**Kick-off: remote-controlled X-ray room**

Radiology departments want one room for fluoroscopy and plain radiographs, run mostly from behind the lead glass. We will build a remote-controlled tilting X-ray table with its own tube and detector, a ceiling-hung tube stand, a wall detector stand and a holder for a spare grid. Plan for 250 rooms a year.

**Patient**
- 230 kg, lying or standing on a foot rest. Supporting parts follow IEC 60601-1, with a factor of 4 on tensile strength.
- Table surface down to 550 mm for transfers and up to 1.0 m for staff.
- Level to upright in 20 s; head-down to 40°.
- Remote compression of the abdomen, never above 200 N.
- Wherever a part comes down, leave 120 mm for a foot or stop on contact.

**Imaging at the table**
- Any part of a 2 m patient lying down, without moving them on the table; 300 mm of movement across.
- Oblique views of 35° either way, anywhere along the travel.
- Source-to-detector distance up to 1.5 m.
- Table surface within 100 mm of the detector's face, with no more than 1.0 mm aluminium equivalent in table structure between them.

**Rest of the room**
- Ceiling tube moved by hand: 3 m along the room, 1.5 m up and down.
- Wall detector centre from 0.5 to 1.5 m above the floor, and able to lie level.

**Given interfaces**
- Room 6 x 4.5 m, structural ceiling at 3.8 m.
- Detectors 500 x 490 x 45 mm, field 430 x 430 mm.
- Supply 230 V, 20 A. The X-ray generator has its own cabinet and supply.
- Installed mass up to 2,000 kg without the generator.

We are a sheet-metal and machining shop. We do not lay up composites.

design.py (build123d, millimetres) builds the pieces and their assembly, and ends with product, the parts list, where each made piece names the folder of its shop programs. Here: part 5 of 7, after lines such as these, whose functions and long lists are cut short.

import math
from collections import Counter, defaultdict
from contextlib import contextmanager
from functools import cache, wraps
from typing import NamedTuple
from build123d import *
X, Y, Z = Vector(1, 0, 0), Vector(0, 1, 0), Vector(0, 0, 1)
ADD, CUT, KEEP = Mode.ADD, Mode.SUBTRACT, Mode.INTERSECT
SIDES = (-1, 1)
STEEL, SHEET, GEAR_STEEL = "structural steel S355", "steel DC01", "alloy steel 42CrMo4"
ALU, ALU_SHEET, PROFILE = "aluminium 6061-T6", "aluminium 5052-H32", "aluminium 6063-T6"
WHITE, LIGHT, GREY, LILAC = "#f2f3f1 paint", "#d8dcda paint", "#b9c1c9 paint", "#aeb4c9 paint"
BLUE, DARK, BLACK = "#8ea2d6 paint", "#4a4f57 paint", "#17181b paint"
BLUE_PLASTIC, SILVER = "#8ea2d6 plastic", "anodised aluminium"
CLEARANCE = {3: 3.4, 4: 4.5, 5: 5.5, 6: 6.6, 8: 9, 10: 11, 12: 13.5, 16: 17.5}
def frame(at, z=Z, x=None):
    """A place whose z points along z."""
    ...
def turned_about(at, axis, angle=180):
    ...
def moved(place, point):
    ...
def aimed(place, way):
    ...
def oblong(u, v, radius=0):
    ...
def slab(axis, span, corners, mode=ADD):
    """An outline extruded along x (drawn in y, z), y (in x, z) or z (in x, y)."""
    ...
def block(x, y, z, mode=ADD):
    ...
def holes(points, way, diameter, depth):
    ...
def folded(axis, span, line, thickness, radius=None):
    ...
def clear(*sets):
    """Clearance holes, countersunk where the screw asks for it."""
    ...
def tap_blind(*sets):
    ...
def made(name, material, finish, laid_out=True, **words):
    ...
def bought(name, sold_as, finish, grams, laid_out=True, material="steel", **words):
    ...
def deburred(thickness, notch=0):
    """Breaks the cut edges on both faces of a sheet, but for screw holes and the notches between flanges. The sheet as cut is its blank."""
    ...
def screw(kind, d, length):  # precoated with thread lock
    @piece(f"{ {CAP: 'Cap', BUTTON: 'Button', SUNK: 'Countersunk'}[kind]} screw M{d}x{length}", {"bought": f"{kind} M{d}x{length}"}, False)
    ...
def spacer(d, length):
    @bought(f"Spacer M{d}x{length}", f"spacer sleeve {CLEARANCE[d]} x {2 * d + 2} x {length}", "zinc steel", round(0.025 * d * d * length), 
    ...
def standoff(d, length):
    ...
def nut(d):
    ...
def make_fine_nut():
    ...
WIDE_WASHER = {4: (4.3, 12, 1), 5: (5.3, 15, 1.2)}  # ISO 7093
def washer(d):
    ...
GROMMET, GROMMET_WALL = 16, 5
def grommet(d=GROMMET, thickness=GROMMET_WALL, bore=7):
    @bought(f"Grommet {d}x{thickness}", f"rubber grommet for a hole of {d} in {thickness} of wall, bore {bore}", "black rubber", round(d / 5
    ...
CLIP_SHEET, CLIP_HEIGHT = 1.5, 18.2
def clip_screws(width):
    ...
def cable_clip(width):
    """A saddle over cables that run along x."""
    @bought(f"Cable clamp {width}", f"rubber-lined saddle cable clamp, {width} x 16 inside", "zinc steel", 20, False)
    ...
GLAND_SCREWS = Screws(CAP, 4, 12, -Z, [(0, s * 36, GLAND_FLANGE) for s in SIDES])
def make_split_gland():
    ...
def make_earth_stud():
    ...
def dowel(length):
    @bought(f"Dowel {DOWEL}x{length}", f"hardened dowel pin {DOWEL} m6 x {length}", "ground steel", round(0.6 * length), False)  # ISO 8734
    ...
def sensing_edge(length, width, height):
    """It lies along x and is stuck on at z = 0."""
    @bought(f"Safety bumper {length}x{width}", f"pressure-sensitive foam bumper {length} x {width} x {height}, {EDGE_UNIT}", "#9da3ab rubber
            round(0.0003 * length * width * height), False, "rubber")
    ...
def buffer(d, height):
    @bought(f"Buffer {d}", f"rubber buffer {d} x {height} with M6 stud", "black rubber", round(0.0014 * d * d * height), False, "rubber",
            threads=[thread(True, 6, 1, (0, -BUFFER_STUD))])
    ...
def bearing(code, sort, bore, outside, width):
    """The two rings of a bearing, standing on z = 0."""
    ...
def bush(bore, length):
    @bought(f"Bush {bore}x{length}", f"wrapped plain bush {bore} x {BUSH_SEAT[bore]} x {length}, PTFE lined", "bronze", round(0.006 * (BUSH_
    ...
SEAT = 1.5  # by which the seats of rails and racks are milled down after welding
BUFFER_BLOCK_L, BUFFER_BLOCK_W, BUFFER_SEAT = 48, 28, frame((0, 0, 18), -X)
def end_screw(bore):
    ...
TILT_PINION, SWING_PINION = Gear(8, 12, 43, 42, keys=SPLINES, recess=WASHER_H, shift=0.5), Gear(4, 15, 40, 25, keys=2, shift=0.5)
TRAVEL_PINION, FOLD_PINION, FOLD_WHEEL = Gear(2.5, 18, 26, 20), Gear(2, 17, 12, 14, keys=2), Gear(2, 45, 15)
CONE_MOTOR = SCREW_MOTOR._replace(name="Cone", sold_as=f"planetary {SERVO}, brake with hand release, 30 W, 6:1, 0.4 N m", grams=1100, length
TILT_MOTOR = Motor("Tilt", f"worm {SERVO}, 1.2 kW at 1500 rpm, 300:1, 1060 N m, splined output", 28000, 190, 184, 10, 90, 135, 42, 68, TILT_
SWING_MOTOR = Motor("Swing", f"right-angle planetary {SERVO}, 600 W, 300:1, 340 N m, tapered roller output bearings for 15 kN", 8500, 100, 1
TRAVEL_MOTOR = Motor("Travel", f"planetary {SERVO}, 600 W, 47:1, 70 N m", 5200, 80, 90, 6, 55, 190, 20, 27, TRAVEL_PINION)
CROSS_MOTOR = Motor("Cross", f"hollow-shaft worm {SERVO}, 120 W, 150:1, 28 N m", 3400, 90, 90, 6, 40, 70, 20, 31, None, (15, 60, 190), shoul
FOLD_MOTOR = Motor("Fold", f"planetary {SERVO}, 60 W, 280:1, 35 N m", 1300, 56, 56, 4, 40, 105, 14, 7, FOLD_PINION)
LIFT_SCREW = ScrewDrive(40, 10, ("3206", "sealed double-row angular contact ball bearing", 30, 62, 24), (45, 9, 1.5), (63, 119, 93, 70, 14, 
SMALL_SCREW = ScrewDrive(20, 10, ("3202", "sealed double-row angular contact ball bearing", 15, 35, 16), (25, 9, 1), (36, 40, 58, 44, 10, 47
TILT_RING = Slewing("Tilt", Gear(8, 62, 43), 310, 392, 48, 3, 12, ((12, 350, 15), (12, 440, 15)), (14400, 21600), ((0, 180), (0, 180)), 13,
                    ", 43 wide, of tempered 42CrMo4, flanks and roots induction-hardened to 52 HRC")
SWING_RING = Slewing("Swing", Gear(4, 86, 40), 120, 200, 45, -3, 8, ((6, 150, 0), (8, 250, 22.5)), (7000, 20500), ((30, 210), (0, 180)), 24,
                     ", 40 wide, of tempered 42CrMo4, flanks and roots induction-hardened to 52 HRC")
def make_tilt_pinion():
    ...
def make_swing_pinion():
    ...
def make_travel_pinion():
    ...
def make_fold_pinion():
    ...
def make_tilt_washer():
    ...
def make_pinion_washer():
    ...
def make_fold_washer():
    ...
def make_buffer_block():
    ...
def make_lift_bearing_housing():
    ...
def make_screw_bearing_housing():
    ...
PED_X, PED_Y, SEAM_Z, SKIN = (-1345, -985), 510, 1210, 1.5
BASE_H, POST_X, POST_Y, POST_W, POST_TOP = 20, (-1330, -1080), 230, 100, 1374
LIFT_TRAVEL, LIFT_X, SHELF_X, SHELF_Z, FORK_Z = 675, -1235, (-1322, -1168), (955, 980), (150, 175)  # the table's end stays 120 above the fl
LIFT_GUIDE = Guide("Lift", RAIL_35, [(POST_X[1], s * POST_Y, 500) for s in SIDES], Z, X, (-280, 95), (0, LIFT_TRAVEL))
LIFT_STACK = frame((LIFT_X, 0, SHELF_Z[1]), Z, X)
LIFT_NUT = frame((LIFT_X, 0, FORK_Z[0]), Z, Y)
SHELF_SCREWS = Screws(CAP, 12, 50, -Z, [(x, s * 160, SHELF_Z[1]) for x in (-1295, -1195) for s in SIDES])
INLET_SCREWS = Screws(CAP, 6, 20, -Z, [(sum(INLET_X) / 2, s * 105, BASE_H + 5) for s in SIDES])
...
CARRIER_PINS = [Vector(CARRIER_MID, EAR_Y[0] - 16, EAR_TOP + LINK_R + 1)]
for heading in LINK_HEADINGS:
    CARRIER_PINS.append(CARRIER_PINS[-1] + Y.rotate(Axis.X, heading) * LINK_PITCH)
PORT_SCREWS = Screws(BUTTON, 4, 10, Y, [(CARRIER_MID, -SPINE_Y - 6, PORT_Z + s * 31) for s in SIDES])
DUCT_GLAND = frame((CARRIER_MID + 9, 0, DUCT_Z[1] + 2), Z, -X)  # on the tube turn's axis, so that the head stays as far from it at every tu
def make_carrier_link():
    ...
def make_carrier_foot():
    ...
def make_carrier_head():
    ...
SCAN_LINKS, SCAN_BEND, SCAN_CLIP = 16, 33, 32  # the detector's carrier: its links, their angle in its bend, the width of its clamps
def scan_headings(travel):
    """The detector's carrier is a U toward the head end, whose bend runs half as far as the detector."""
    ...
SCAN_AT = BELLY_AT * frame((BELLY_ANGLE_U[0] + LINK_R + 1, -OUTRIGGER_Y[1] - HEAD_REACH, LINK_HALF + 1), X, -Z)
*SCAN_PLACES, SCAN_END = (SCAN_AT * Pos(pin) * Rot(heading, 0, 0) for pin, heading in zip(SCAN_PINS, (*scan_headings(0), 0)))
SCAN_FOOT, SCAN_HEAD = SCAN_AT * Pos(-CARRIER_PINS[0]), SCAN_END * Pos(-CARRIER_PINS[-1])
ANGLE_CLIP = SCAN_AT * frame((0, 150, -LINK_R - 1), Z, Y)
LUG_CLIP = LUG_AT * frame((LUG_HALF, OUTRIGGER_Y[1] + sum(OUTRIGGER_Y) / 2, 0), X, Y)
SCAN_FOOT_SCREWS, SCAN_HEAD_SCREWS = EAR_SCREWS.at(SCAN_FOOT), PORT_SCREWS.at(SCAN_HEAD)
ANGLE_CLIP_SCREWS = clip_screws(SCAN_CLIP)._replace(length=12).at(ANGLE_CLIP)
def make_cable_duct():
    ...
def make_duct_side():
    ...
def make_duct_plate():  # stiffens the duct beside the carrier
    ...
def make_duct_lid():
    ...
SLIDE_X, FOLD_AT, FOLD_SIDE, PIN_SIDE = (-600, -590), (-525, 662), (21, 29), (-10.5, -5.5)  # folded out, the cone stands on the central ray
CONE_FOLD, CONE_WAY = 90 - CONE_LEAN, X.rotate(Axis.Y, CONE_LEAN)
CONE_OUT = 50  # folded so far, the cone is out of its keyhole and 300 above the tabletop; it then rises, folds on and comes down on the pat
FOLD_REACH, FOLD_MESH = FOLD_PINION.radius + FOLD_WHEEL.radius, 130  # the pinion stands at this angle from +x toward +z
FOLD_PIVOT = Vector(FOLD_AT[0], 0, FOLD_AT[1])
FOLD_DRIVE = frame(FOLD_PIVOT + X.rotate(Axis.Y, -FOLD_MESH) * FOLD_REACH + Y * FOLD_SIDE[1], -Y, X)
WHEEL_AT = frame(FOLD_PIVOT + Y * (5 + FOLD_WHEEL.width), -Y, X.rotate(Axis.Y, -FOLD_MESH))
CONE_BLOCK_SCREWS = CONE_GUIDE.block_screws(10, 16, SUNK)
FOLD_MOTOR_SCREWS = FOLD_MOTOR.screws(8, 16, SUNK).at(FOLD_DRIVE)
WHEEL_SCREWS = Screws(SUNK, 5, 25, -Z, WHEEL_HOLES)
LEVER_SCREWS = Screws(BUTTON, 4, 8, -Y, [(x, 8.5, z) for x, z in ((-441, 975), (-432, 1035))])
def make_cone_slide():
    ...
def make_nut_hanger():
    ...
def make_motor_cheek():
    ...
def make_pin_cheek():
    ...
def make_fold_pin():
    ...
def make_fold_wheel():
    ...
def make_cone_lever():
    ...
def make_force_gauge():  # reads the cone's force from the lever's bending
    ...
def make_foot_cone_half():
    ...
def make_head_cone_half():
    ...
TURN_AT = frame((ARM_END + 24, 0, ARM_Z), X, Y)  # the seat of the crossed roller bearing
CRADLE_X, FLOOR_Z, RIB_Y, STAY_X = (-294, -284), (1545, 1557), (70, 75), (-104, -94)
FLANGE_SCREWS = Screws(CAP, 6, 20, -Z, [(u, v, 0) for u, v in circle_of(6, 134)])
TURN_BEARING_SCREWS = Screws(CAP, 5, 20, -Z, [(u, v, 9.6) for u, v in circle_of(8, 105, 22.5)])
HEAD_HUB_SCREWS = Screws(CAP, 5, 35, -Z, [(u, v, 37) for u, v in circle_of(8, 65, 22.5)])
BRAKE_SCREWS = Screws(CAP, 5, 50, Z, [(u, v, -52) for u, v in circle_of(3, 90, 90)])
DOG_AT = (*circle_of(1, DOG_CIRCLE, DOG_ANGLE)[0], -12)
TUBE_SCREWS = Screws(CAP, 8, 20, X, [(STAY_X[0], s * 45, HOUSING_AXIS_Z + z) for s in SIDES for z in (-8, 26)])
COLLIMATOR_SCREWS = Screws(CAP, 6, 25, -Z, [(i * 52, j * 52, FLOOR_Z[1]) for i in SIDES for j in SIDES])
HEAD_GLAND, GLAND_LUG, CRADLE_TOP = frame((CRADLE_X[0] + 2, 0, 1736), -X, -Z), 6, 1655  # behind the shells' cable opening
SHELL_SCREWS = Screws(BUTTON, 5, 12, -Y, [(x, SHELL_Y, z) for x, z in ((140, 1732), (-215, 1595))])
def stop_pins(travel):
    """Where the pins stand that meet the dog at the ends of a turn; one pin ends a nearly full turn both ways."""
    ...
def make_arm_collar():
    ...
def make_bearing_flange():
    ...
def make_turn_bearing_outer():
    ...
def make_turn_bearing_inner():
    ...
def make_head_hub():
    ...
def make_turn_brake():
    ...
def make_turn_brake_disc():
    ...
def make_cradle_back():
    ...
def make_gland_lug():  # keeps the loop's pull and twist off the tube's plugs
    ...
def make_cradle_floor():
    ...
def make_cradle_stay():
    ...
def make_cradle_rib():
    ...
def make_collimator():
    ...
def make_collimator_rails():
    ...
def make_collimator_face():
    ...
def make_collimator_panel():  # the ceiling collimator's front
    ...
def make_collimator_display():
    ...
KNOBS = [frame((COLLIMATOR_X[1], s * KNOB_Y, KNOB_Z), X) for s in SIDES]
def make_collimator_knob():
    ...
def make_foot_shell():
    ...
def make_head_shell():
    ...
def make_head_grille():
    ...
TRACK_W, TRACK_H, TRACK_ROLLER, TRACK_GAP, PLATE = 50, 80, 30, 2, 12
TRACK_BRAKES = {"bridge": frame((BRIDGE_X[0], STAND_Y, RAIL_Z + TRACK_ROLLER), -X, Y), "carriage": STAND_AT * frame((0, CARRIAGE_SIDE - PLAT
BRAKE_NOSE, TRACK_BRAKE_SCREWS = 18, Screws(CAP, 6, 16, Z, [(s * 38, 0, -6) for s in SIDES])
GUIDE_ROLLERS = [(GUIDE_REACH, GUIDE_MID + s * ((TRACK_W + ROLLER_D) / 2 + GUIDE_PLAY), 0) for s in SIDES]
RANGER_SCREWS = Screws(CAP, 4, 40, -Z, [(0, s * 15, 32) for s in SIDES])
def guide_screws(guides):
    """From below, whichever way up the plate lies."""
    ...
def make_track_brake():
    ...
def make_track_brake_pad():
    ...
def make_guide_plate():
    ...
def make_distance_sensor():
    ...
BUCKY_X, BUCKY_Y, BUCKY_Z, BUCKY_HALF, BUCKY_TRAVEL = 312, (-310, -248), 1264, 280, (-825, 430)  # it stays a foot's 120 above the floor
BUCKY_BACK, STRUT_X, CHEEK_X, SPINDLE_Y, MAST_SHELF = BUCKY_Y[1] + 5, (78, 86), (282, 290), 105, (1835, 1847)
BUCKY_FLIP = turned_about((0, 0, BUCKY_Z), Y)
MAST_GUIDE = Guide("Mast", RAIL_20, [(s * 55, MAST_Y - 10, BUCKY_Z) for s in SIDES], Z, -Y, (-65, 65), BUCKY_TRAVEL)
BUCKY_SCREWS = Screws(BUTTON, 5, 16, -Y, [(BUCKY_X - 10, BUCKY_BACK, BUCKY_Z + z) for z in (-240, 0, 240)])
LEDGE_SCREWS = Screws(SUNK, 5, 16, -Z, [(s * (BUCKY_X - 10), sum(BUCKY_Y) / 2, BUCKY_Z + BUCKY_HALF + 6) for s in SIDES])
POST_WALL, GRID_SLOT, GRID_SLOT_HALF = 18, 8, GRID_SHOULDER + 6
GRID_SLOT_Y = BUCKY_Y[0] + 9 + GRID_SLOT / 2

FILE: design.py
def bucky_post():
    front, back = BUCKY_Y
    slab("z", (BUCKY_Z - BUCKY_HALF, BUCKY_Z + BUCKY_HALF), [(BUCKY_X, back), (BUCKY_X - POST_WALL, back), (BUCKY_X - POST_WALL, front + 9), (BUCKY_X - 58, front + 9, 1),
                                                           (BUCKY_X - 58, front + 2), (BUCKY_X - 45, front + 2), (BUCKY_X - 45, front), (BUCKY_X, front, 9)])
    tap_blind(BUCKY_SCREWS, LEDGE_SCREWS, LEDGE_SCREWS.at(BUCKY_FLIP))


@made("Bucky post", PROFILE, "#eceaf0 paint")
def make_bucky_post():
    with BuildPart() as p:
        bucky_post()
    return p.part


@made("Slotted post", PROFILE, "#eceaf0 paint")
def make_slotted_post():  # the grid goes in through it
    with BuildPart() as p:
        bucky_post()
        slab("x", (BUCKY_X - POST_WALL, BUCKY_X), oblong((GRID_SLOT_Y - GRID_SLOT / 2, GRID_SLOT_Y + GRID_SLOT / 2), (BUCKY_Z - GRID_SLOT_HALF, BUCKY_Z + GRID_SLOT_HALF), GRID_SLOT / 2), CUT)
    return p.part


def bucky_ledge():
    slab("z", (BUCKY_Z + BUCKY_HALF, BUCKY_Z + BUCKY_HALF + 6), [(-BUCKY_X, BUCKY_BACK), (-BUCKY_X, BUCKY_Y[0], 10), (BUCKY_X, BUCKY_Y[0], 10), (BUCKY_X, BUCKY_BACK)])
    clear(LEDGE_SCREWS)


@made("Bucky top", ALU, BLUE)
@deburred(6)
def make_bucky_top():
    with BuildPart() as p:
        bucky_ledge()
    return p.part


@made("Bucky bottom", ALU, LIGHT, folder="bucky_top")
@deburred(6)
def make_bucky_bottom():
    with BuildPart() as p:
        bucky_ledge()
    return p.part


FACE_X, FACE_FOOT, CHIN_W = BUCKY_X - 45.2, BUCKY_Z - BUCKY_HALF + 42, 96


@made("Bucky face", "phenolic laminate", "#dedce2 plastic")
def make_bucky_face():  # 0.4 mm Al
    with BuildPart() as p:
        block((-FACE_X, FACE_X), (BUCKY_Y[0], BUCKY_Y[0] + 2), (FACE_FOOT, BUCKY_Z + BUCKY_HALF - 0.2))
    return p.part


@made("Bucky strip", ALU_SHEET, LIGHT)
def make_bucky_strip():
    with BuildPart() as p:
        block((-FACE_X, FACE_X), (BUCKY_Y[0] + 2 - SKIN, BUCKY_Y[0] + 2), (BUCKY_Z - BUCKY_HALF + 0.2, FACE_FOOT - 1))
    return p.part


@made("Chin rest", "PVC", BLUE_PLASTIC)
def make_chin_rest():
    top = BUCKY_Z + BUCKY_HALF + 6
    half = [(FACE_X, top - 26, 3), (FACE_X, top, 3), (CHIN_W / 2, top, 10), (CHIN_W / 4, top - 12, 30)]
    with BuildPart() as p:
        slab("y", (BUCKY_Y[0] - 4, BUCKY_Y[0]), half + [(-x, z, r) for x, z, r in half[::-1]])
    return p.part


# ---------------------------------------------------------------- grid holder, about the middle of its back

HOLDER = Pos(-307, 3450, 0)
HOLDER_X, HOLDER_Z, POCKET, POCKET_TOP = 248, (388, 780), 48, 560


@made("Holder pocket", SHEET, "#e6e5e2 paint")
@deburred(SKIN)
def make_holder_pocket():
    with BuildPart() as p:
        folded("x", (-HOLDER_X, HOLDER_X), [(-POCKET - 14, POCKET_TOP), (-POCKET, POCKET_TOP - 30), (-POCKET, HOLDER_Z[0]), (-SKIN, HOLDER_Z[0])], SKIN)
    return p.part


@made("Holder back", SHEET, "#e6e5e2 paint")
@deburred(SKIN)
def make_holder_back():
    with BuildPart() as p:
        slab("y", (-SKIN, 0), [(-HOLDER_X, HOLDER_Z[0]), (HOLDER_X, HOLDER_Z[0]), (HOLDER_X, HOLDER_Z[1], 8), (-HOLDER_X, HOLDER_Z[1], 8)])
        holes([(s * 190, 0, HOLDER_Z[1] - 40) for s in SIDES], -Y, CLEARANCE[6], SKIN)  # for the wall's screws
    return p.part


@made("Holder end", SHEET, "#e6e5e2 paint")
def make_holder_end():
    low = HOLDER_Z[0] + SKIN
    with BuildPart() as p:
        slab("x", (HOLDER_X - SKIN, HOLDER_X), [(SKIN - POCKET, POCKET_TOP - 32), (SKIN - POCKET, low, SKIN), (-SKIN, low), (-SKIN, POCKET_TOP)])
    return p.part


@bought("Spare grid", "clip-on anti-scatter grid 350 x 430 in a frame with handle", "#eef1f1 plastic", 2300, material="ABS")
def make_spare_grid():
    low = HOLDER_Z[0] + SKIN
    half = [(232, low, 8), (232, 778, 8), (175, 778, 40), (85, 835, 40)]
    with BuildPart() as p:
        slab("y", (-40, -8), half + [(-x, z, r) for x, z, r in half[::-1]])
        slab("y", (-40, -8), oblong((-66, 66), (782, 812), 15), CUT)
        slab("y", (-40, -38), oblong((-215, 215), (low + 18, 760), 6), CUT)
    return p.part


# ---------------------------------------------------------------- putting it together

COPIES, BODIES, STEPS = defaultdict(list), defaultdict(list), [[]]
JOINS, JOINTS, COUPLES, STOPS, DRIVES, LOOPS, MOUNTED = [], [], [], [], [], [], []
HERE = Pos()


def place_of(make, place):
    part = make()
    return place * Pos(make.home) * part


def copies(name):
    return COPIES[name]


def copy_of(body, make, place=HERE):
    COPIES[make.title].append(place_of(make, place))
    BODIES[body].append(f"{make.title}-{len(COPIES[make.title])}")
    return BODIES[body][-1]


def step(names, come, **words):
    """come: the move that takes the copies off their place, or several."""
    if isinstance(come, list):
        words["path"] = [tuple(move) for move in come]
    elif come:
        words.update({"from": tuple(come.normalized()), "travel": round(come.length)})
    STEPS[-1].append({"put": names, **words})


def put(body, make, come, *places, **words):
    names = [copy_of(body, make, place) for place in places or [HERE]]
    step(names, come, **words)
    return names if len(places) > 1 else names[0]


def fasten(body, *sets, beyond=5, then=(), **words):
    for s in sets:
        out = -s.way * (s.length + beyond)
        step([copy_of(body, screw(s.kind, s.d, s.length), frame(head, -s.way)) for head in s.heads], [out, *then] if then else out, **words)


def fasten_soft(body, *sets):
    """Screws whose heads would bear on plastic, each on a wide washer."""
    for s in sets:
        put(body, washer(s.d), -s.way * 20, *[frame(p, -s.way) for p in s.heads])
        fasten(body, s.at(Pos(-s.way * WIDE_WASHER[s.d][2])))


def fasten_apart(body, s, middle, fan, **words):
    """Screws on both sides of something, each side's from its own side."""
    for side in SIDES:
        fasten(body, s._replace(heads=[p for p in s.heads if side * (Vector(p) - middle).dot(fan) > 0]), then=[fan * side], **words)


def space(body, s, grip, length):
    """Sleeves under a plate that is grip thick."""
    put(body, spacer(s.d, length), -s.way * 30, *[frame(Vector(p) + s.way * (grip + length), -s.way) for p in s.heads])


def mirrored(s, side):
    """A set of screws on the foot side, or its mirror image on the head side."""
    return s._replace(way=Vector(s.way.X, side * s.way.Y, s.way.Z), heads=[(x, side * y, z) for x, y, z in s.heads])


def join(how, one, *others):
    JOINS.extend([one, other, how] for other in others)


@contextmanager
def aside(name, come, **words):
    """What is put inside is built as a group, which then comes in."""
    STEPS.append([])
    yield
    steps = STEPS.pop()
    STEPS[-1].append({"group": name, "steps": steps})
    step(["@" + name], come, **words)


def joint(name, kind, on, at, axis, travel=None, **words):
    JOINTS.append({"name": name, "type": kind, "on": on, "moves": name, "at": tuple(at), "axis": tuple(axis), **({"range": list(travel)} if travel else {}), **words})


def drive(name, motor, rated, speed):
    DRIVES.append({"joint": name, "by": list(motor), "rated": rated, "peak": 2 * rated, "speed": speed, "brake": True})


def fit_guide(guide, name, rails_on, blocks_on, place=HERE, **way_in):
    """Rails with their blocks, screws and buffers; the blocks meet the buffers at the ends of the slide."""
    make_rail, make_block = guide.pieces()
    up, sense, blocks = aimed(place, guide.up), 1 if blocks_on == name else -1, []
    for seat in guide.places:
        blocks += [copy_of(blocks_on, make_block, place * seat * Pos(b, 0, 0)) for b in guide.blocks]
        step([copy_of(rails_on, make_rail, place * seat), *blocks[-2:]], up * 220 if guide is MAST_GUIDE else up * 60)
    covered = guide.covered()
    fasten(rails_on, guide.rail_screws([s for s in guide.stations if s not in covered]).at(place), **way_in)
    if covered:
        shift = next(d for d in sorted(range(*guide.travel, 5), key=abs) if not set(guide.covered(d)) & set(covered))
        fasten(rails_on, guide.rail_screws(covered).at(place), aside={b: tuple(aimed(place, guide.along) * shift) for b in blocks}, **way_in)
    if guide.end_blocks:
        buffers = []
        for k, end in enumerate(guide.end_places):
            with aside(f"{name} buffer {k + 1}", up * 60):
                put(rails_on, make_buffer_block, None, place * end)
                buffers.append(put(rails_on, buffer(*guide.size.buffer), aimed(place * end, -X) * 30, place * end * BUFFER_SEAT))
        fasten(rails_on, guide.end_screws.at(place))
    else:
        buffers = put(rails_on, buffer(*guide.size.buffer), up * (220 if guide is MAST_GUIDE else 30), *[frame(p, up) for p in guide.buffers.at(place).heads])
    return [{"at": sense * end, "between": list(pair)} for end, *pair in zip(guide.travel, blocks[-2:], buffers[-2:])]


def stops(name, found, sense=1):
    STOPS.extend({"joint": name, "at": sense * stop["at"], "between": stop["between"]} for stop in found)


def fit_motor(motor, place, body, rotor, come=None, turn=0):
    make_case, make_output = motor.pieces()
    pair = [copy_of(body, make_case, place), copy_of(rotor, make_output, place * Rot(0, 0, turn))]
    step(pair, come)
    joint(rotor, "hinge", body, place.position, aimed(place, Z))
    return pair


def fit_pinion(motor, place, rotor, make_pinion, make_washer, turn=0):
    seat = place * Rot(0, 0, turn) * Pos(0, 0, motor.seat)
    end, out = seat * Pos(0, 0, motor.gear.width - motor.gear.recess), aimed(place, Z)
    name = put(rotor, make_pinion, out * 60, seat)
    put(rotor, make_washer, out * 20, end)
    fasten(rotor, end_screw(motor.shaft).at(end))
    return name


def fit_bearing(sizes, place, inner_on, outer_on):
    make_inner_ring, make_outer_ring = bearing(*sizes)
    pair = [copy_of(inner_on, make_inner_ring, place), copy_of(outer_on, make_outer_ring, place)]
    step(pair, aimed(place, Z) * 100)
    return pair


def ball_screw(unit, name, stack, nut_at, rotor, nut_on, come, *sizes):
    make_screw, make_nut = unit.pieces(name, *sizes)
    pair = [copy_of(rotor, make_screw, stack), copy_of(nut_on, make_nut, nut_at)]
    step(pair, come)
    return pair


def motor_on(unit, stack):
    return stack * Pos(0, 0, unit.housing) * Rot(180, 0, 0)


def screw_drive(unit, name, stack, body, pair, sense, gearmotor=None, bolted=True):
    """Bearing, lock nut, housing and gearmotor on the end of a ball screw."""
    rotor, out = f"{name} screw", aimed(stack, Z)
    fit_bearing(unit.bearing, stack, rotor, body)
    put(rotor, unit.lock_nut(), out * 70, stack * Pos(0, 0, unit.bearing[4]))
    put(body, make_lift_bearing_housing if unit is LIFT_SCREW else make_screw_bearing_housing, out * 90, stack)
    motor = fit_motor(gearmotor or unit.motor, motor_on(unit, stack), body, rotor, out * 50)
    if bolted:
        fasten(body, unit.bolts.at(stack))
    COUPLES.append({"follows": rotor, "drive": name, "ratio": sense * 360 / unit.lead, "between": pair, "unit": True})
    return motor


def mesh(rotor, name, ratio, *between):
    COUPLES.append({"follows": rotor, "drive": name, "ratio": ratio, "between": list(between)})


def fit_distributor(body, place, make=make_distributor):
    put(body, make, aimed(place, Z) * 50, place)
    fasten(body, DISTRIBUTOR_SCREWS.at(place), beyond=40)


def fit_clip(body, width, place):
    put(body, cable_clip(width), aimed(place, Z) * 30, place)
    fasten(body, clip_screws(width).at(place))


def fit_gland(body, place):
    put(body, make_split_gland, aimed(place, Z) * 20, place)
    fasten_soft(body, GLAND_SCREWS.at(place))


def fit_edge(body, on, size, place):
    join("glue", on, put(body, sensing_edge(*size), aimed(place, Z) * 15, place))


def earth(on, *places, body="ground"):
    for place in places:
        join("weld", on, put(body, make_earth_stud, aimed(place, Z) * 20, place))


def fit_rollers(body, seats, make=make_track_roller):
    """Track rollers in a plate, each locked by a nut."""
    out = aimed(seats[0], Z)
    put(body, make, out * 50, *seats)
    put(body, make_fine_nut, -out * 20, *[seat * Pos(0, 0, -PLATE) * Rot(180, 0, 0) for seat in seats])


def fit_guides(body, guides, place=HERE):
    """The plates with the side rollers, built aside and screwed on from below."""
    for k, guide in enumerate(guides):
        with aside(f"{body} guide {k + 1}", -Z * 25):
            put(body, make_guide_plate, None, place * guide)
            fit_rollers(body, [frame(max((moved(place * guide, (u, v, z)) for z in (0, -PLATE)), key=lambda p: p.Z)) for u, v, _ in GUIDE_ROLLERS], make_guide_roller)
    fasten(body, guide_screws(guides).at(place))


def fit_ranger(body, place):
    put(body, make_distance_sensor, aimed(place, Z) * 40, place)
    fasten(body, RANGER_SCREWS.at(place))


def fit_dowels(body, plate, points, way, come):
    join("press", plate, *put(body, dowel(40), come, *[frame(p, way) for p in points]))


def fit_track_brake(body):
    place = TRACK_BRAKES[body]
    step(parts := [copy_of(body, make, place) for make in (make_track_brake, make_track_brake_pad)], aimed(place, -Z) * 40)
    fasten(body, TRACK_BRAKE_SCREWS.at(place))
    return parts[1]


def fit_board(body, make, place):
    space(body, BOARD_SCREWS.at(place), BOARD, 6)
    put(body, make, aimed(place, Z) * 30, place)
    fasten(body, BOARD_SCREWS.at(place))


def fit_detector(body, place):
    """The detector with its chamber and the guides of its grid; gives the last guide and its felt."""
    up = aimed(place, Z)
    detector = put(body, make_flat_detector, up * 100, place)
    fasten(body, DETECTOR_SCREWS.at(place))
    join("glue", detector, put(body, make_exposure_chamber, up * 100, place))
    for k, side in enumerate((place, place * HALF_TURN)):
        with aside(f"{body} grid guide {k + 1}", up * 50):
            join("glue", guide := put(body, make_grid_guide, None, side), felt := put(body, make_grid_felt, aimed(side, -Y) * 20, side))
    fasten(body, GRID_SCREWS.at(place))
    return guide, felt


def fit_grid(name, on, place, guide, felt):
    """It is drawn out by its handle, without tools."""
    stroke = GRID_X + GUIDE_END
    grid = put(name, make_scatter_grid, aimed(place, X) * 760, place)
    joint(name, "slide", on, moved(place, (0, 0, GRID_Z[0])), aimed(place, X), (0, stroke), comes_out=True, holds_by=[felt, grid])
    stops(name, [{"at": 0, "between": [grid, guide]}])


def build_pedestal():
    base = put("ground", make_base_plate, None)
    MOUNTED.append(base)
    posts = put("ground", make_post, Z * 50, HERE, Pos(0, -2 * POST_Y, 0))
    join("weld", base, *posts)
    for post, place, side in zip(posts, (HERE, Pos(0, POST_W + 40 - 2 * POST_Y, 0)), SIDES):
        join("weld", post, put("ground", make_ledge, Y * 50 * side, place))
    head = put("ground", make_head_plate, Z * 50)
    join("weld", head, *posts)
    earth(base, MAIN_EARTH, BASE_EARTH)
    earth(posts[0], POST_EARTH[1])
    earth(posts[1], POST_EARTH[-1])
    put("ground", make_blind_roll, Z * 40, ROLL_AT[0])
    fasten("ground", ROLL_SCREWS.at(ROLL_AT[0]))
    put("ground", make_base_connector, -X * 100)
    fasten("ground", INLET_SCREWS, then=[-X * 100])
    stops("lift", fit_guide(LIFT_GUIDE, "lift", "ground", "lift"))
    with aside("lift drive", [Z * 5, X * 300]):
        put("ground", make_screw_shelf, None)
        pair = ball_screw(LIFT_SCREW, "Lift", LIFT_STACK, LIFT_NUT, "lift screw", "lift", -Z * 150, SHELF_Z[1] - 123, 0, True)
        drive("lift", screw_drive(LIFT_SCREW, "lift", LIFT_STACK, "ground", pair, 1), 13500, 60)
    fasten("ground", SHELF_SCREWS)
    for width, place in SHELF_CLIPS.items():
        fit_clip("ground", width, place)
    joint("lift", "slide", "ground", (SADDLE_X[0], 0, 500), Z, (0, LIFT_TRAVEL))


def build_lift():
    make_race, make_rollers = bearing(*PINION_BEARING)  # it comes apart: the rollers stay in the outer ring
    with aside("saddle", X * 400):
        saddle = put("lift", make_saddle, None)
        fork = put("lift", make_nut_fork, -X * 50)
        neck = put("lift", make_neck, X * 50)
        join("weld", saddle, neck, fork)
        join("press", neck, *put("lift", dowel(40), X * 30, *[frame(p, X) for p in NECK_DOWELS]))
        for gusset in put("lift", make_fork_gusset, -X * 300, HERE, Pos(0, -sum(GUSSET_Y), 0)):
            join("weld", gusset, saddle, fork)
        put("lift", make_cable_liner, -X * 100, LINER_AT)
        fasten_soft("lift", LINER_SCREWS.at(LINER_AT))
        motor = fit_motor(TILT_MOTOR, TILT_DRIVE, "lift", "tilt pinion", -X * 300)
        fasten("lift", TILT_MOTOR_SCREWS)
        join("press", motor[1], put("tilt pinion", make_race, X * 100, PINION_BEARING_AT))  # on the bench, with the shaft's rear end on the anvil
    fasten("lift", SADDLE_SCREWS)
    fasten("lift", LIFT_NUT_SCREWS, beyond=100, then=[-X * 200])
    plate = put("lift", make_ring_plate, X * 100)
    fasten("lift", NECK_SCREWS)
    fit_dowels("lift", plate, TILT_RING.pins(False, -20, TILT_AT), X, X * 50)
    join("press", plate, put("lift", make_rollers, X * 100, PINION_BEARING_AT))
    make_inner, make_outer = TILT_RING.pieces()
    rings = [copy_of("lift", make_inner, TILT_AT), copy_of("tilt", make_outer, TILT_AT)]
    step(rings, X * 100)
    fasten("lift", RING_SCREWS)
    small = fit_pinion(TILT_MOTOR, TILT_DRIVE, "tilt pinion", make_tilt_pinion, make_tilt_washer)
    with aside("carriage cover", X * 120):
        join("weld", put("lift", make_carriage_band, None), put("lift", make_carriage_mask, X * 30), put("lift", make_carriage_sill, -Z * 30))
    fasten("lift", BAND_SCREWS, BAND_SCREWS.at(LIFT_TURN))
    joint("tilt", "hinge", "lift", TILT_AT.position, -X, (-45, 90), after={"lift": LIFT_TRAVEL})
    mesh("tilt pinion", "tilt", TILT_RING.gear.teeth / TILT_PINION.teeth, small, rings[1])
    drive("tilt", motor, 4900, 5.8)


def travel_drive(name, place):
    """The gearmotor with its pinion on a carriage."""
    with aside(f"{name} drive", aimed(place, -X) * 100):
        motor = fit_motor(TRAVEL_MOTOR, place * TRAVEL_DRIVE, name, f"{name} pinion")
        small = fit_pinion(TRAVEL_MOTOR, place * TRAVEL_DRIVE, f"{name} pinion", make_travel_pinion, make_pinion_washer)
    fasten(name, TRAVEL_MOTOR_SCREWS.at(place))
    drive(name, motor, 3000, 150)
    joint(name, "slide", "tilt", moved(place, (CARRIAGE_X[1], 0, 275)), Y, (-SCAN, SCAN))
    return small

def build_frame():
    with aside("table frame", X * 200):
        beam = put("tilt", make_main_beam, None)
        links = put("tilt", make_link_tube, -Z * 50, HERE, Pos(0, -sum(LINK_Y), 0))
        join("weld", beam, *links, put("tilt", make_head_arm, -Y * 50), foot := put("tilt", make_foot_arm, Y * 50))
        hub = put("tilt", make_hub_plate, -X * 50)
        join("weld", hub, *links)
        for link, place in zip(links, (HERE, turned_about((sum(RIB_X) / 2, 0, 0), Z))):
            join("weld", put("tilt", make_hub_rib, [X * 10, Z * 100], place), hub, link)
        fit_dowels("tilt", hub, TILT_RING.pins(True, HUB_FACE - 40, TILT_AT), X, X * 50)
        put("tilt", grommet(GROMMET, BEAM_WALL - SEAT), X * 20, *[frame((BEAM_X[1], DATA_Y, z), X) for z in DATA_Z])
        fit_edge("tilt", hub, HUB_BUMPER, UNDER_HUB)
        for link, s in zip(links, (1, -1)):
            fit_edge("tilt", link, LINK_BUMPER, UNDER_LINK[s])
            fit_edge("tilt", beam, BEAM_BUMPER, UNDER_BEAM[s])
        earth(beam, FRAME_BOX * BOX_EARTH, body="tilt")
        fit_distributor("tilt", FRAME_BOX)
        racks = []
        for name, place, sense in (("column travel", HERE, 1), ("detector", BEAM_TURN, -1)):
            racks.append(put("tilt", make_travel_rack, aimed(place, -X) * 50, place * RACK_AT))
            fasten("tilt", RACK_SCREWS.at(place * RACK_AT))
            stops(name, fit_guide(COLUMN_GUIDE, name, "tilt", name, place, beyond=50, then=[Z * 800]), sense)
        stops("cross", fit_guide(CROSS_GUIDE, "cross", "tilt", "cross"))
    fasten("tilt", HUB_SCREWS)
    for width, place in HUB_CLIPS.items():
        fit_clip("tilt", width, place)
    space("tilt", GUARD_SCREWS, GUARD_X[1] - GUARD_X[0], GUARD_X[0] - HUB_X[1])
    put("tilt", make_hub_guard, [X * 10, Z * 600])
    fasten("tilt", GUARD_SCREWS)
    per_mm = 180 / math.pi / TRAVEL_PINION.radius
    with aside("detector carriage", [X * 40, Z * 300]):
        plate = put("detector", make_detector_carriage, None)
        join("weld", plate, *put("detector", make_outrigger, X * 50, HERE, Pos(0, -sum(OUTRIGGER_Y), 0)))
        put("detector", make_carrier_head, -Y * 60, SCAN_HEAD)
        fasten("detector", SCAN_HEAD_SCREWS)
        fit_clip("detector", SCAN_CLIP, LUG_CLIP)
        mesh("detector pinion", "detector", per_mm, travel_drive("detector", BEAM_TURN), racks[1])
    fasten("detector", CARRIAGE_SCREWS.at(BEAM_TURN), beyond=20, then=[Z * 800])
    with aside("column carriage", [-X * 20, Z * 800]):
        fit_dowels("column travel", put("column travel", make_column_carriage, None), SWING_RING.pins(True, -25, SWING_AT), -X, -X * 50)
        mesh("column travel pinion", "column travel", -per_mm, travel_drive("column travel", HERE), racks[0])
    fasten("column travel", CARRIAGE_SCREWS, beyond=20, then=[Z * 800])
    put("detector", make_detector_tray, Z * 100)
    fasten("detector", TRAY_SCREWS)
    put("detector", make_beam_stop, Z * 100)
    fit_grid("table grid", "detector", HERE, *fit_detector("detector", HERE))
    return foot


def build_tabletop(foot_arm):
    join("press", foot_arm, put("tilt", bush(TRAVEL_PINION.bore, 20), Y * 40, frame((SHAFT_X, ARM_Y[0], SHAFT_Z), Y)))
    motor = fit_motor(CROSS_MOTOR, CROSS_DRIVE, "tilt", "cross shaft", [Y * 40, Z * 200], 90)
    fasten("tilt", CROSS_MOTOR_SCREWS)
    shaft = frame((SHAFT_X, 0, SHAFT_Z), Z, Y)
    key = lambda station: shaft * Pos(station, 0, TRAVEL_PINION.bore / 2 - KEYSEAT)
    with aside("cross shaft", -Y * 2300):
        put("cross shaft", make_cross_shaft, None, shaft)
        put("cross shaft", make_parallel_key, Z * 20, key(KEY_STATIONS[0]), key(KEY_STATIONS[1]))
    put("cross shaft", make_thrust_sleeve, Y * 60, frame((SHAFT_X, CROSS_SEAT, SHAFT_Z), -Y))
    put("cross shaft", make_parallel_key, Z * 20, key(KEY_STATIONS[2]))
    pinions = []
    for s in SIDES:
        seat = frame((SHAFT_X, s * CROSS_SEAT, SHAFT_Z), Y * s, Z)
        end = seat * Pos(0, 0, TRAVEL_PINION.width)
        pinions.append(put("cross shaft", make_travel_pinion, Y * s * 50, seat))
        put("cross shaft", make_pinion_washer, Y * s * 20, end)
        fasten("cross shaft", end_screw(TRAVEL_PINION.bore).at(end))
    with aside("cross slide", Z * 200):
        member, plate, walls = put("cross", make_end_member, None), put("cross", make_drive_plate, Z * 50), [put("cross", make_end_wall, Z * 50)]
        join("weld", member, plate, walls[0])
        with aside("long screw", Z * 100):
            pair = ball_screw(SMALL_SCREW, "Tabletop", LONG_STACK, LONG_NUT, "long screw", "long", None, 2 * LONG_PLATE_Y[1], 0, False, True)
            put("long", make_nut_bracket, -Y * 940)
            fasten("long", SMALL_SCREW.nut_screws.at(LONG_NUT))
            rings = [put("cross", make_buffer_ring, Y * 120, frame((LONG_X, LONG_PLATE_Y[0], LONG_Z), -Y))]
            drive("long", screw_drive(SMALL_SCREW, "long", LONG_STACK, "cross", pair, 1, bolted=False), 4000, 80)
        join("glue", rings[0], plate)
        fasten_apart("cross", LONG_BOLTS, LONG_STACK.position, X * 60)
        troughs = []
        for s, make, place in ((1, make_side_bar, HERE), (-1, make_rear_bar, HALF_TURN)):
            with aside(f"side beam {s}", Z * 80 if s > 0 else -Y * 2200):
                troughs.append(put("cross", make_side_trough, None, place))
                join("weld", troughs[-1], bar := put("cross", make, Z * 50))
                put("cross", make_track_roller, -X * s * 130, *[frame((s * BAR_X[0], y, ROLLER_Z), -X * s) for y in ROLLER_STATIONS])
                join("glue", bar, *put("cross", make_glide_pad, [-X * s * 5, Z * 80], *[place * Pos(0, y, 0) for y in PAD_STATIONS]), put("cross", make_track_lid, Z * 20, place))
        fasten("cross", BAR_SCREWS._replace(heads=[p for p in BAR_SCREWS.heads if p[1] > 0]))
        with aside("head member", -Y * 250):
            member = put("cross", make_end_member, None, SLIDE_FLIP)
            plate = put("cross", make_drive_plate, Z * 50, Pos(0, -sum(LONG_PLATE_Y), 0))
            walls.append(put("cross", make_end_wall, Z * 50, Pos(0, -sum(WALL_Y), 0)))
            rings.insert(0, put("cross", make_buffer_ring, Y * 30, frame((LONG_X, -LONG_PLATE_Y[0], LONG_Z), Y)))
            join("weld", member, plate, walls[1])
            join("glue", rings[0], plate)
        fasten("cross", BAR_SCREWS._replace(heads=[p for p in BAR_SCREWS.heads if p[1] < 0]))
        fit_bearing(SMALL_SCREW.bearing, TAIL_STACK, "long screw", "cross")  # stretched between two thrust bearings, the screw hangs from its upper end at every tilt
        put("long screw", SMALL_SCREW.lock_nut(), -Y * 70, TAIL_STACK * Pos(0, 0, SMALL_SCREW.bearing[4]))
        put("cross", make_screw_bearing_housing, -Y * 90, TAIL_STACK)
        fasten("cross", TAIL_SCREWS.at(TAIL_STACK))
        stops("long", [{"at": s * ALONG, "between": [pair[1], ring_]} for s, ring_ in zip(SIDES, rings)])
        racks = put("cross", make_cross_rack, -Z * 50, *[frame((CROSS_RACK_X, s * CROSS_RACK_Y, SHAFT_Z + TRAVEL_PINION.radius), -Z, X) for s in SIDES])
        fasten("cross", CROSS_RACK_SCREWS)
        for wall_, place in zip(walls, (HERE, HALF_TURN)):
            fit_edge("cross", wall_, END_EDGE, place * frame((0, WALL_Y[1], END_EDGE_Z), Y, X))
            put("cross", make_end_block, aimed(place, Y) * 30, place, place * turned_about((0, WALL_Y[1] + 4, 0), Z))
            fasten("cross", END_BLOCK_SCREWS.at(place))
    fasten("cross", MEMBER_SCREWS)
    join("glue", put("cross", make_spill_cover, Z * 50), *troughs, *walls)
    joint("cross", "slide", "tilt", (0, 0, MEMBER_Z[0]), X, CROSS)
    mesh("cross shaft", "cross", -180 / math.pi / TRAVEL_PINION.radius, pinions[0], racks[0])
    drive("cross", motor, 1200, 45)
    profiles = []
    for name, make, place in (("front profile", make_front_profile, HERE), ("rear profile", make_rear_profile, HALF_TURN)):
        with aside(name, -Y * 2200):
            profiles.append(put("long", make, None))
            join("glue", profiles[-1], put("long", make_track_strip, [-Z * 5, aimed(place, X) * 80], place))
    fasten("long", BRACKET_SCREWS, beyond=60)
    join("glue", put("long", make_tabletop_panel, Z * 50), *profiles)
    joint("long", "slide", "cross", (0, 0, ROLLER_Z), Y, (-ALONG, ALONG))


def build_accessories():
    spot = lambda s, y: Pos(0, y, 0) * (HERE if s > 0 else HALF_TURN)
    knobs = []

    def clamp(s, y, come):
        knobs.append(spot(s, y) * Pos(KNOB_X, 0, TOP_Z))
        return put("long", make_rail_clamp, come, spot(s, y))

    def plugs(d, middle, way, half):
        for s in SIDES:
            yield put("long", tube_plug(d), way * s * 30, frame(Vector(middle) + way * s * half, way * s))

    for name, side, stations, make, span in (("grip bar", -1, GRIP_CLAMP_Y, make_grip_bar, GRIP_Y), ("hand grip", 1, (HAND_CLAMP_Y,), make_hand_grip, (HAND_CLAMP_Y - 70, HAND_CLAMP_Y + 50))):
        with aside(name, -Y * 1800):
            bar = put("long", make, None)
            for y in stations:
                lug = put("long", make_grip_lug, Y * 900, spot(side, y + 42 if y <= 0 else y - 42))
                join("weld", lug, bar, clamp(side, y, -Z * 50))
            join("press", bar, *plugs(GRIP_BAR[2], (side * GRIP_BAR[0], sum(span) / 2, GRIP_BAR[1]), Y, (span[1] - span[0]) / 2))
    with aside("head bar", -Y * 200):
        bar = put("long", make_head_bar, None)
        for s, x in zip(SIDES, BAR_LUG_X):
            lug = put("long", make_bar_lug, X * s * 50, Pos(x - BAR_LUG_X[1], 0, 0))
            join("weld", lug, bar, clamp(s, HEAD_CLAMP_Y, -Z * 50))
        join("press", bar, *plugs(HEAD_BAR[2], (sum(HEAD_BAR_X) / 2, *HEAD_BAR[:2]), X, (HEAD_BAR_X[1] - HEAD_BAR_X[0]) / 2))
    put("long", make_clamp_knob, Z * 60, *knobs)
    with aside("footboard", Y * 400):
        board = put("long", make_footboard, None)
        join("weld", board, *put("long", make_footboard_brace, Y * 50, HERE, Pos(-sum(BRACE_X), 0, 0)))
        for make, place in ((make_front_shoe, HERE), (make_rear_shoe, turned_about((0, SHOE_Y[1] + 3, 0), Z))):
            shoe, other_end = put("long", make, -Z * 50), Pos(0, SHOE_Y[0] - SHOE_Y[1] - 6, 0)
            join("glue", shoe, put("long", make_shoe_cap, Y * 20, place), put("long", make_shoe_cap, -Y * 20, other_end * place))
        fasten("long", BOARD_FOOT_SCREWS, BRACE_SCREWS)
    for s in SIDES:
        put("long", make_latch_plunger, X * s * 50, frame((s * SHOE_X[1], LATCH_Y, LATCH_Z), X * s))


def build_column():
    make_inner, make_outer = SWING_RING.pieces()
    rings = [copy_of("swing", make_inner, SWING_AT), copy_of("column travel", make_outer, SWING_AT)]
    step(rings, [-X * 20, Z * 400])
    fasten("column travel", SWING_RING_SCREWS, beyond=35, then=[Z * 600])
    with aside("column", [SWING_WAY * 15, Z * 800]):
        foot = put("swing", make_column_foot, None)
        cheeks = put("swing", make_column_cheek, -X * 300, HERE, Pos(0, 4 - sum(CHEEK_Y), 0))
        join("weld", foot, *cheeks, put("swing", make_pinion_guard, X * 30))
        join("weld", put("swing", make_screw_bridge, -X * 250), *cheeks)
        join("weld", put("swing", make_column_back, -X * 50), *cheeks)
        join("weld", put("swing", make_column_front, X * 50), *cheeks)
        join("weld", put("swing", make_screw_lug, -Y * 50), cheeks[1])
        join("weld", put("swing", make_cover_wing, Y * 50), cheeks[0])
        join("weld", put("swing", make_cover_wing, -Y * 50, turned_about((0, 0, sum(WING_Z) / 2), X)), cheeks[1])
        with aside("swing drive", -X * 250):
            motor = fit_motor(SWING_MOTOR, SWING_DRIVE, "swing", "swing pinion", None, -90 + SWING_ANGLE)
            small = fit_pinion(SWING_MOTOR, SWING_DRIVE, "swing pinion", make_swing_pinion, make_pinion_washer, -90 + SWING_ANGLE)
        fasten("swing", SWING_MOTOR_SCREWS)
        earth(cheeks[0], COLUMN_BOX * BOX_EARTH, body="swing")
        fit_distributor("swing", COLUMN_BOX)
        build_compressor()
        build_inner_column()
        with aside("back cover", -X * 80):
            put("swing", make_back_cover, None)
            put("swing", make_release_knob, Y * 30, RELEASE_AT)
            put("swing", make_fine_nut, -Y * 30, frame(RELEASE_AT.position - Y * SKIN, -Y))
        fasten("swing", BACK_COVER_SCREWS)
    fit_dowels("swing", foot, SWING_RING.pins(False, FOOT_FACE - 40, SWING_AT), -X, [-X * 122, -Z * 160, Y * 700])
    fasten("swing", FOOT_SCREWS, beyond=82, then=[-Z * 160, Y * 700])
    joint("swing", "hinge", "column travel", SWING_AT.position, -X, (-SWING, SWING))
    mesh("swing pinion", "swing", -SWING_RING.gear.teeth / SWING_PINION.teeth, small, rings[1])
    drive("swing", motor, 1900, 10)


def build_inner_column():
    with aside("inner column", Z * 800):
        tube = put("source distance", make_column_tube, None)
        arm = put("source distance", make_arm_tube, X * 50)
        join("weld", tube, arm, put("source distance", make_nut_cap, -Z * 50), put("source distance", make_column_spine, -X * 50))
        join("weld", arm, put("source distance", make_arm_collar, X * 50, TURN_AT))
        put("source distance", grommet(), -X * 30, frame(BRAKE_WAY, -X))
        stops("source distance", fit_guide(SID_GUIDE, "source distance", "source distance", "swing"))
        pair = ball_screw(SMALL_SCREW, "Column", SID_STACK, SID_NUT, "source distance screw", "source distance", -Z * 450, 460)
        fasten("source distance", SMALL_SCREW.nut_screws.at(SID_NUT))
    fasten("swing", SID_BLOCK_SCREWS)
    drive("source distance", screw_drive(SMALL_SCREW, "source distance", SID_STACK, "swing", pair, -1), 4000, 60)
    joint("source distance", "slide", "swing", (SPINE_X[0], 0, 1055), Z, SID_TRAVEL)

def build_compressor():
    stops("cone", fit_guide(CONE_GUIDE, "cone", "swing", "cone"))
    pair = ball_screw(SMALL_SCREW, "Column", CONE_STACK, CONE_NUT, "cone screw", "cone", Z * 100, 460)
    drive("cone", screw_drive(SMALL_SCREW, "cone", CONE_STACK, "swing", pair, -1, CONE_MOTOR), 225, 60)
    with aside("cone slide", [X * 0.2, Z * 700]):
        slide = put("cone", make_cone_slide, None)
        join("weld", slide, put("cone", make_nut_hanger, -X * 50), put("cone", make_motor_cheek, X * 50), put("cone", make_pin_cheek, X * 50))
    fasten("cone", CONE_BLOCK_SCREWS, SMALL_SCREW.nut_screws.at(CONE_NUT))
    with aside("fold drive", Y * 60):
        motor = fit_motor(FOLD_MOTOR, FOLD_DRIVE, "cone", "fold pinion", None, FOLD_MESH)
        small = fit_pinion(FOLD_MOTOR, FOLD_DRIVE, "fold pinion", make_fold_pinion, make_fold_washer, FOLD_MESH)
    fasten("cone", FOLD_MOTOR_SCREWS)
    with aside("cone arm", [X.rotate(Axis.Y, -FOLD_MESH) * -8, X * 100]):
        lever = put("cone fold", make_cone_lever, None)
        join("glue", lever, put("cone fold", make_force_gauge, -Y * 20))
        wheel = put("cone fold", make_fold_wheel, Y * 30, WHEEL_AT)
        fasten("cone fold", WHEEL_SCREWS.at(WHEEL_AT))
        join("press", put("cone fold", bush(12, 25), Y * 30, frame(FOLD_PIVOT - Y * 5, Y)), wheel, lever)
        join("glue", put("cone fold", make_foot_cone_half, Y * 70), put("cone fold", make_head_cone_half, -Y * 70))
        fasten("cone fold", LEVER_SCREWS, mirrored(LEVER_SCREWS, -1), beyond=15)
    put("cone", make_fold_pin, -Y * 60, frame(FOLD_PIVOT + Y * PIN_SIDE[0], -Y))
    joint("cone", "slide", "swing", (SLIDE_X[0], 0, 757), Z, (0, CONE_TRAVEL), after={"cone fold": CONE_OUT})
    joint("cone fold", "hinge", "cone", FOLD_PIVOT, Y, (0, CONE_FOLD))
    mesh("fold pinion", "cone fold", FOLD_WHEEL.teeth / FOLD_PINION.teeth, small, wheel)
    drive("cone fold", motor, 90, 24)


def fit_turn_joint(place, flange_on, hub_on):
    """A crossed roller bearing and a brake on a flange, which is screwed to a collar, and the hub that turns in them."""
    out = aimed(place, Z)
    with aside(f"{hub_on} bearing", out * 100):
        flange = put(flange_on, make_bearing_flange, None, place)
        dog = put(flange_on, dowel(32), out * 40, place * Pos(DOG_AT))
        join("press", flange, dog)
        step([copy_of(flange_on, make_turn_bearing_outer, place), copy_of(hub_on, make_turn_bearing_inner, place)], out * 50)
        fasten(flange_on, TURN_BEARING_SCREWS.at(place))
        brake = [copy_of(flange_on, make_turn_brake, place), copy_of(hub_on, make_turn_brake_disc, place)]
        step(brake, -out * 60)
        fasten(flange_on, BRAKE_SCREWS.at(place))
    fasten(flange_on, FLANGE_SCREWS.at(place))
    put(hub_on, make_head_hub, out * 80, place)
    return brake, dog


def fit_stop_pins(name, travel, body, plate, dog, place):
    pins = [put(body, dowel(24), -aimed(place, Z) * 30, place * Pos(p)) for p in stop_pins(travel)]
    join("press", plate, *pins)
    stops(name, [{"at": end, "between": [pin, dog]} for end, pin in zip(travel, (pins[0], pins[-1]))])


def build_tube_head(head, arm, place, travel, make_tube, display, gland=False):
    seat = place * TURN_AT
    along, across = aimed(place, X), aimed(place, Y)
    brake, dog = fit_turn_joint(seat, arm, head)
    with aside(f"{head} cradle", along * 50):
        floor = put(head, make_cradle_floor, None, place)
        back = put(head, make_cradle_back, -along * 50, place)
        stay = put(head, make_cradle_stay, Z * 50, place)
        join("weld", floor, back, stay)
        for s in SIDES:
            join("weld", put(head, make_cradle_rib, across * s * 50, place * Pos(0, (s - 1) * sum(RIB_Y) / 2, 0)), floor, back, stay)
        if gland:
            join("weld", back, put(head, make_gland_lug, Z * 50, place))
        fit_stop_pins(head, travel, head, back, dog, seat)
    fasten(head, HEAD_HUB_SCREWS.at(seat), then=[Z * 250])
    if gland:
        fit_gland(head, place * HEAD_GLAND)
    parts = [make_collimator, make_collimator_rails, *([make_collimator_face, make_collimator_display] if display else [make_collimator_panel])]
    step([copy_of(head, make, place) for make in parts] + [copy_of(head, make_collimator_knob, place * knob) for knob in KNOBS], -Z * 50)
    fasten(head, COLLIMATOR_SCREWS.at(place))
    if not display:
        fit_steering(head, place)
    put(head, make_tube, Z * 300, place)
    fasten(head, TUBE_SCREWS.at(place), beyond=40, then=[Z * 250])
    joint(head, "hinge", arm, seat.position, along, travel, holds_by=brake)


def fit_shells(head, place, *makes):
    shells = []
    for s, make in zip(SIDES, makes):
        screws, out = mirrored(SHELL_SCREWS, s), aimed(place, Y * s)
        put(head, standoff(5, 34), out * 30, *[place * frame((x, s * RIB_Y[1], z), Y * s) for x, _, z in screws.heads])
        shells.append(put(head, make, out * 350, place))
        fasten_soft(head, screws.at(place))
    return shells


def build_covers():
    shells = fit_shells("tube turn", HERE, make_head_shell, make_foot_shell)
    join("glue", shells[1], put("tube turn", make_head_grille, X * 40))
    with aside("duct", [-X * 20, Z * 300]):
        join("weld", put("source distance", make_cable_duct, None), put("source distance", make_duct_side, Y * 30), put("source distance", make_duct_lid, Z * 30),
             put("source distance", make_duct_plate, -Y * 30))
        fit_gland("source distance", DUCT_GLAND)
        put("source distance", nut(4), -Z * 300, *[frame((x, y, DUCT_Z[1]), -Z) for x, y, _ in GLAND_SCREWS.at(DUCT_GLAND).heads])
    fasten("source distance", DUCT_SCREWS, DUCT_SCREWS.at(COLUMN_TURN(sum(SPINE_X) / 2)))
    put("swing", make_column_skirt, [X * 2, Z * 60, X * 300])
    fasten("swing", SKIRT_SCREWS, SKIRT_SCREWS.at(COLUMN_TURN(sum(FOOT_X) / 2)))
    with aside("foot housing", Y * 300):
        join("glue", put("swing", make_foot_housing_half, None), put("swing", make_housing_lip, Y * 20))
    with aside("head housing", -Y * 300):
        join("glue", put("swing", make_head_housing_half, None), put("swing", make_housing_lip, -Y * 20, Pos(0, -2 * HOUSING_Y - 6, 0)))
        put("swing", make_handset_rack, -Y * 30)
        fasten("swing", HANDSET_SCREWS, then=[Z * 50])
        put("swing", nut(4), Y * 250, *[frame((x, HOUSING_WALL - HOUSING_Y, z), Y) for x, _, z in HANDSET_SCREWS.heads])
    fasten_soft("swing", HOUSING_SCREWS, mirrored(HOUSING_SCREWS, -1))


def build_carrier():
    bodies = ["tilt", *(f"carrier {k + 1}" for k in range(len(LINK_HEADINGS)))]
    put("tilt", make_carrier_foot, Z * 60)
    fasten("tilt", EAR_SCREWS, then=[Y * 300])
    put("source distance", make_carrier_head, -Y * 60)
    fasten("source distance", PORT_SCREWS, beyond=2, then=[-X * 60])
    for x, _, z in PORT_SCREWS.heads[::-1]:
        put("source distance", nut(4), [Y * 20, -Z * 120], frame((x, -SPINE_Y, z), Y))
    for k, (on, body, pin, before, heading) in enumerate(zip(bodies, bodies[1:], CARRIER_PINS, (180, *LINK_HEADINGS), LINK_HEADINGS)):
        put(body, make_carrier_link, None, Pos(pin) * Rot(heading, 180 * (k == TURNED_LINK), 0), in_place="opened")  # its cheeks spring over the pins
        limits = (-HALF_BEND, HALF_BEND) if k - TURNED_LINK in (0, 1) else (-LINK_BEND, 0)
        joint(body, "hinge", on, pin, X, [limit + before - heading for limit in limits], limp=True)
    LOOPS.append({"between": [bodies[-1], "source distance"], "at": tuple(CARRIER_PINS[-1]), "axis": tuple(X)})


def column_at(travel, swing, distance):
    """A pose of the column. The carrier follows at the turned link and where its bend unrolls; the other links lie on their stops."""
    following = (TURNED_LINK, TURNED_LINK + 1, *UNROLLING)
    return {"column travel": travel, "swing": swing, "source distance": distance, **{f"carrier {k + 1}": 0 for k in range(len(LINK_HEADINGS)) if k not in following}}


def scan_bends(travel):
    headings = scan_headings(travel)
    return [heading - before for before, heading in zip((180, *headings), headings)]


def detector_at(travel):
    following = (3, 9)
    return {"detector": travel, **{f"detector carrier {k + 1}": round(bend - drawn, 1) for k, (bend, drawn) in enumerate(zip(scan_bends(travel), scan_bends(0))) if k not in following}}


def build_belly():
    up = aimed(BELLY_AT, Z)
    with aside("belly", -up * 120):
        belly = put("tilt", make_belly_cover, None, BELLY_AT)
        join("glue", belly, *put("tilt", make_belly_angle, up * 20, *BELLY_ANGLES))
        put("tilt", make_carrier_foot, SLOPE_WAY * 60, SCAN_FOOT)
        put("tilt", cable_clip(SCAN_CLIP), SLOPE_WAY * 30, ANGLE_CLIP)
        for s, grip in ((SCAN_FOOT_SCREWS, EAR_SCREWS.heads[0][2] - EAR_TOP), (ANGLE_CLIP_SCREWS, CLIP_SHEET)):
            fasten("tilt", s)
            put("tilt", nut(s.d), s.way * 20, *[frame(p + s.way * (grip + BELLY_ANGLE[2]), s.way, Y) for p in s.heads])
    for size, place in ((FRONT_BUMPER, UNDER_FRONT), *((END_BUMPER, place) for place in UNDER_END.values())):
        fit_edge("tilt", belly, size, place)
    bodies, axis = ["tilt", *(f"detector carrier {k + 1}" for k in range(SCAN_LINKS))], aimed(SCAN_AT, X)
    for on, body, place, bend in zip(bodies, bodies[1:], SCAN_PLACES, scan_bends(0)):
        put(body, make_carrier_link, None, place, in_place="opened")  # its cheeks spring over the pins
        joint(body, "hinge", on, place.position, axis, (-LINK_BEND - bend, -bend), limp=True)
    LOOPS.append({"between": [bodies[-1], "detector"], "at": tuple(SCAN_END.position), "axis": tuple(axis)})
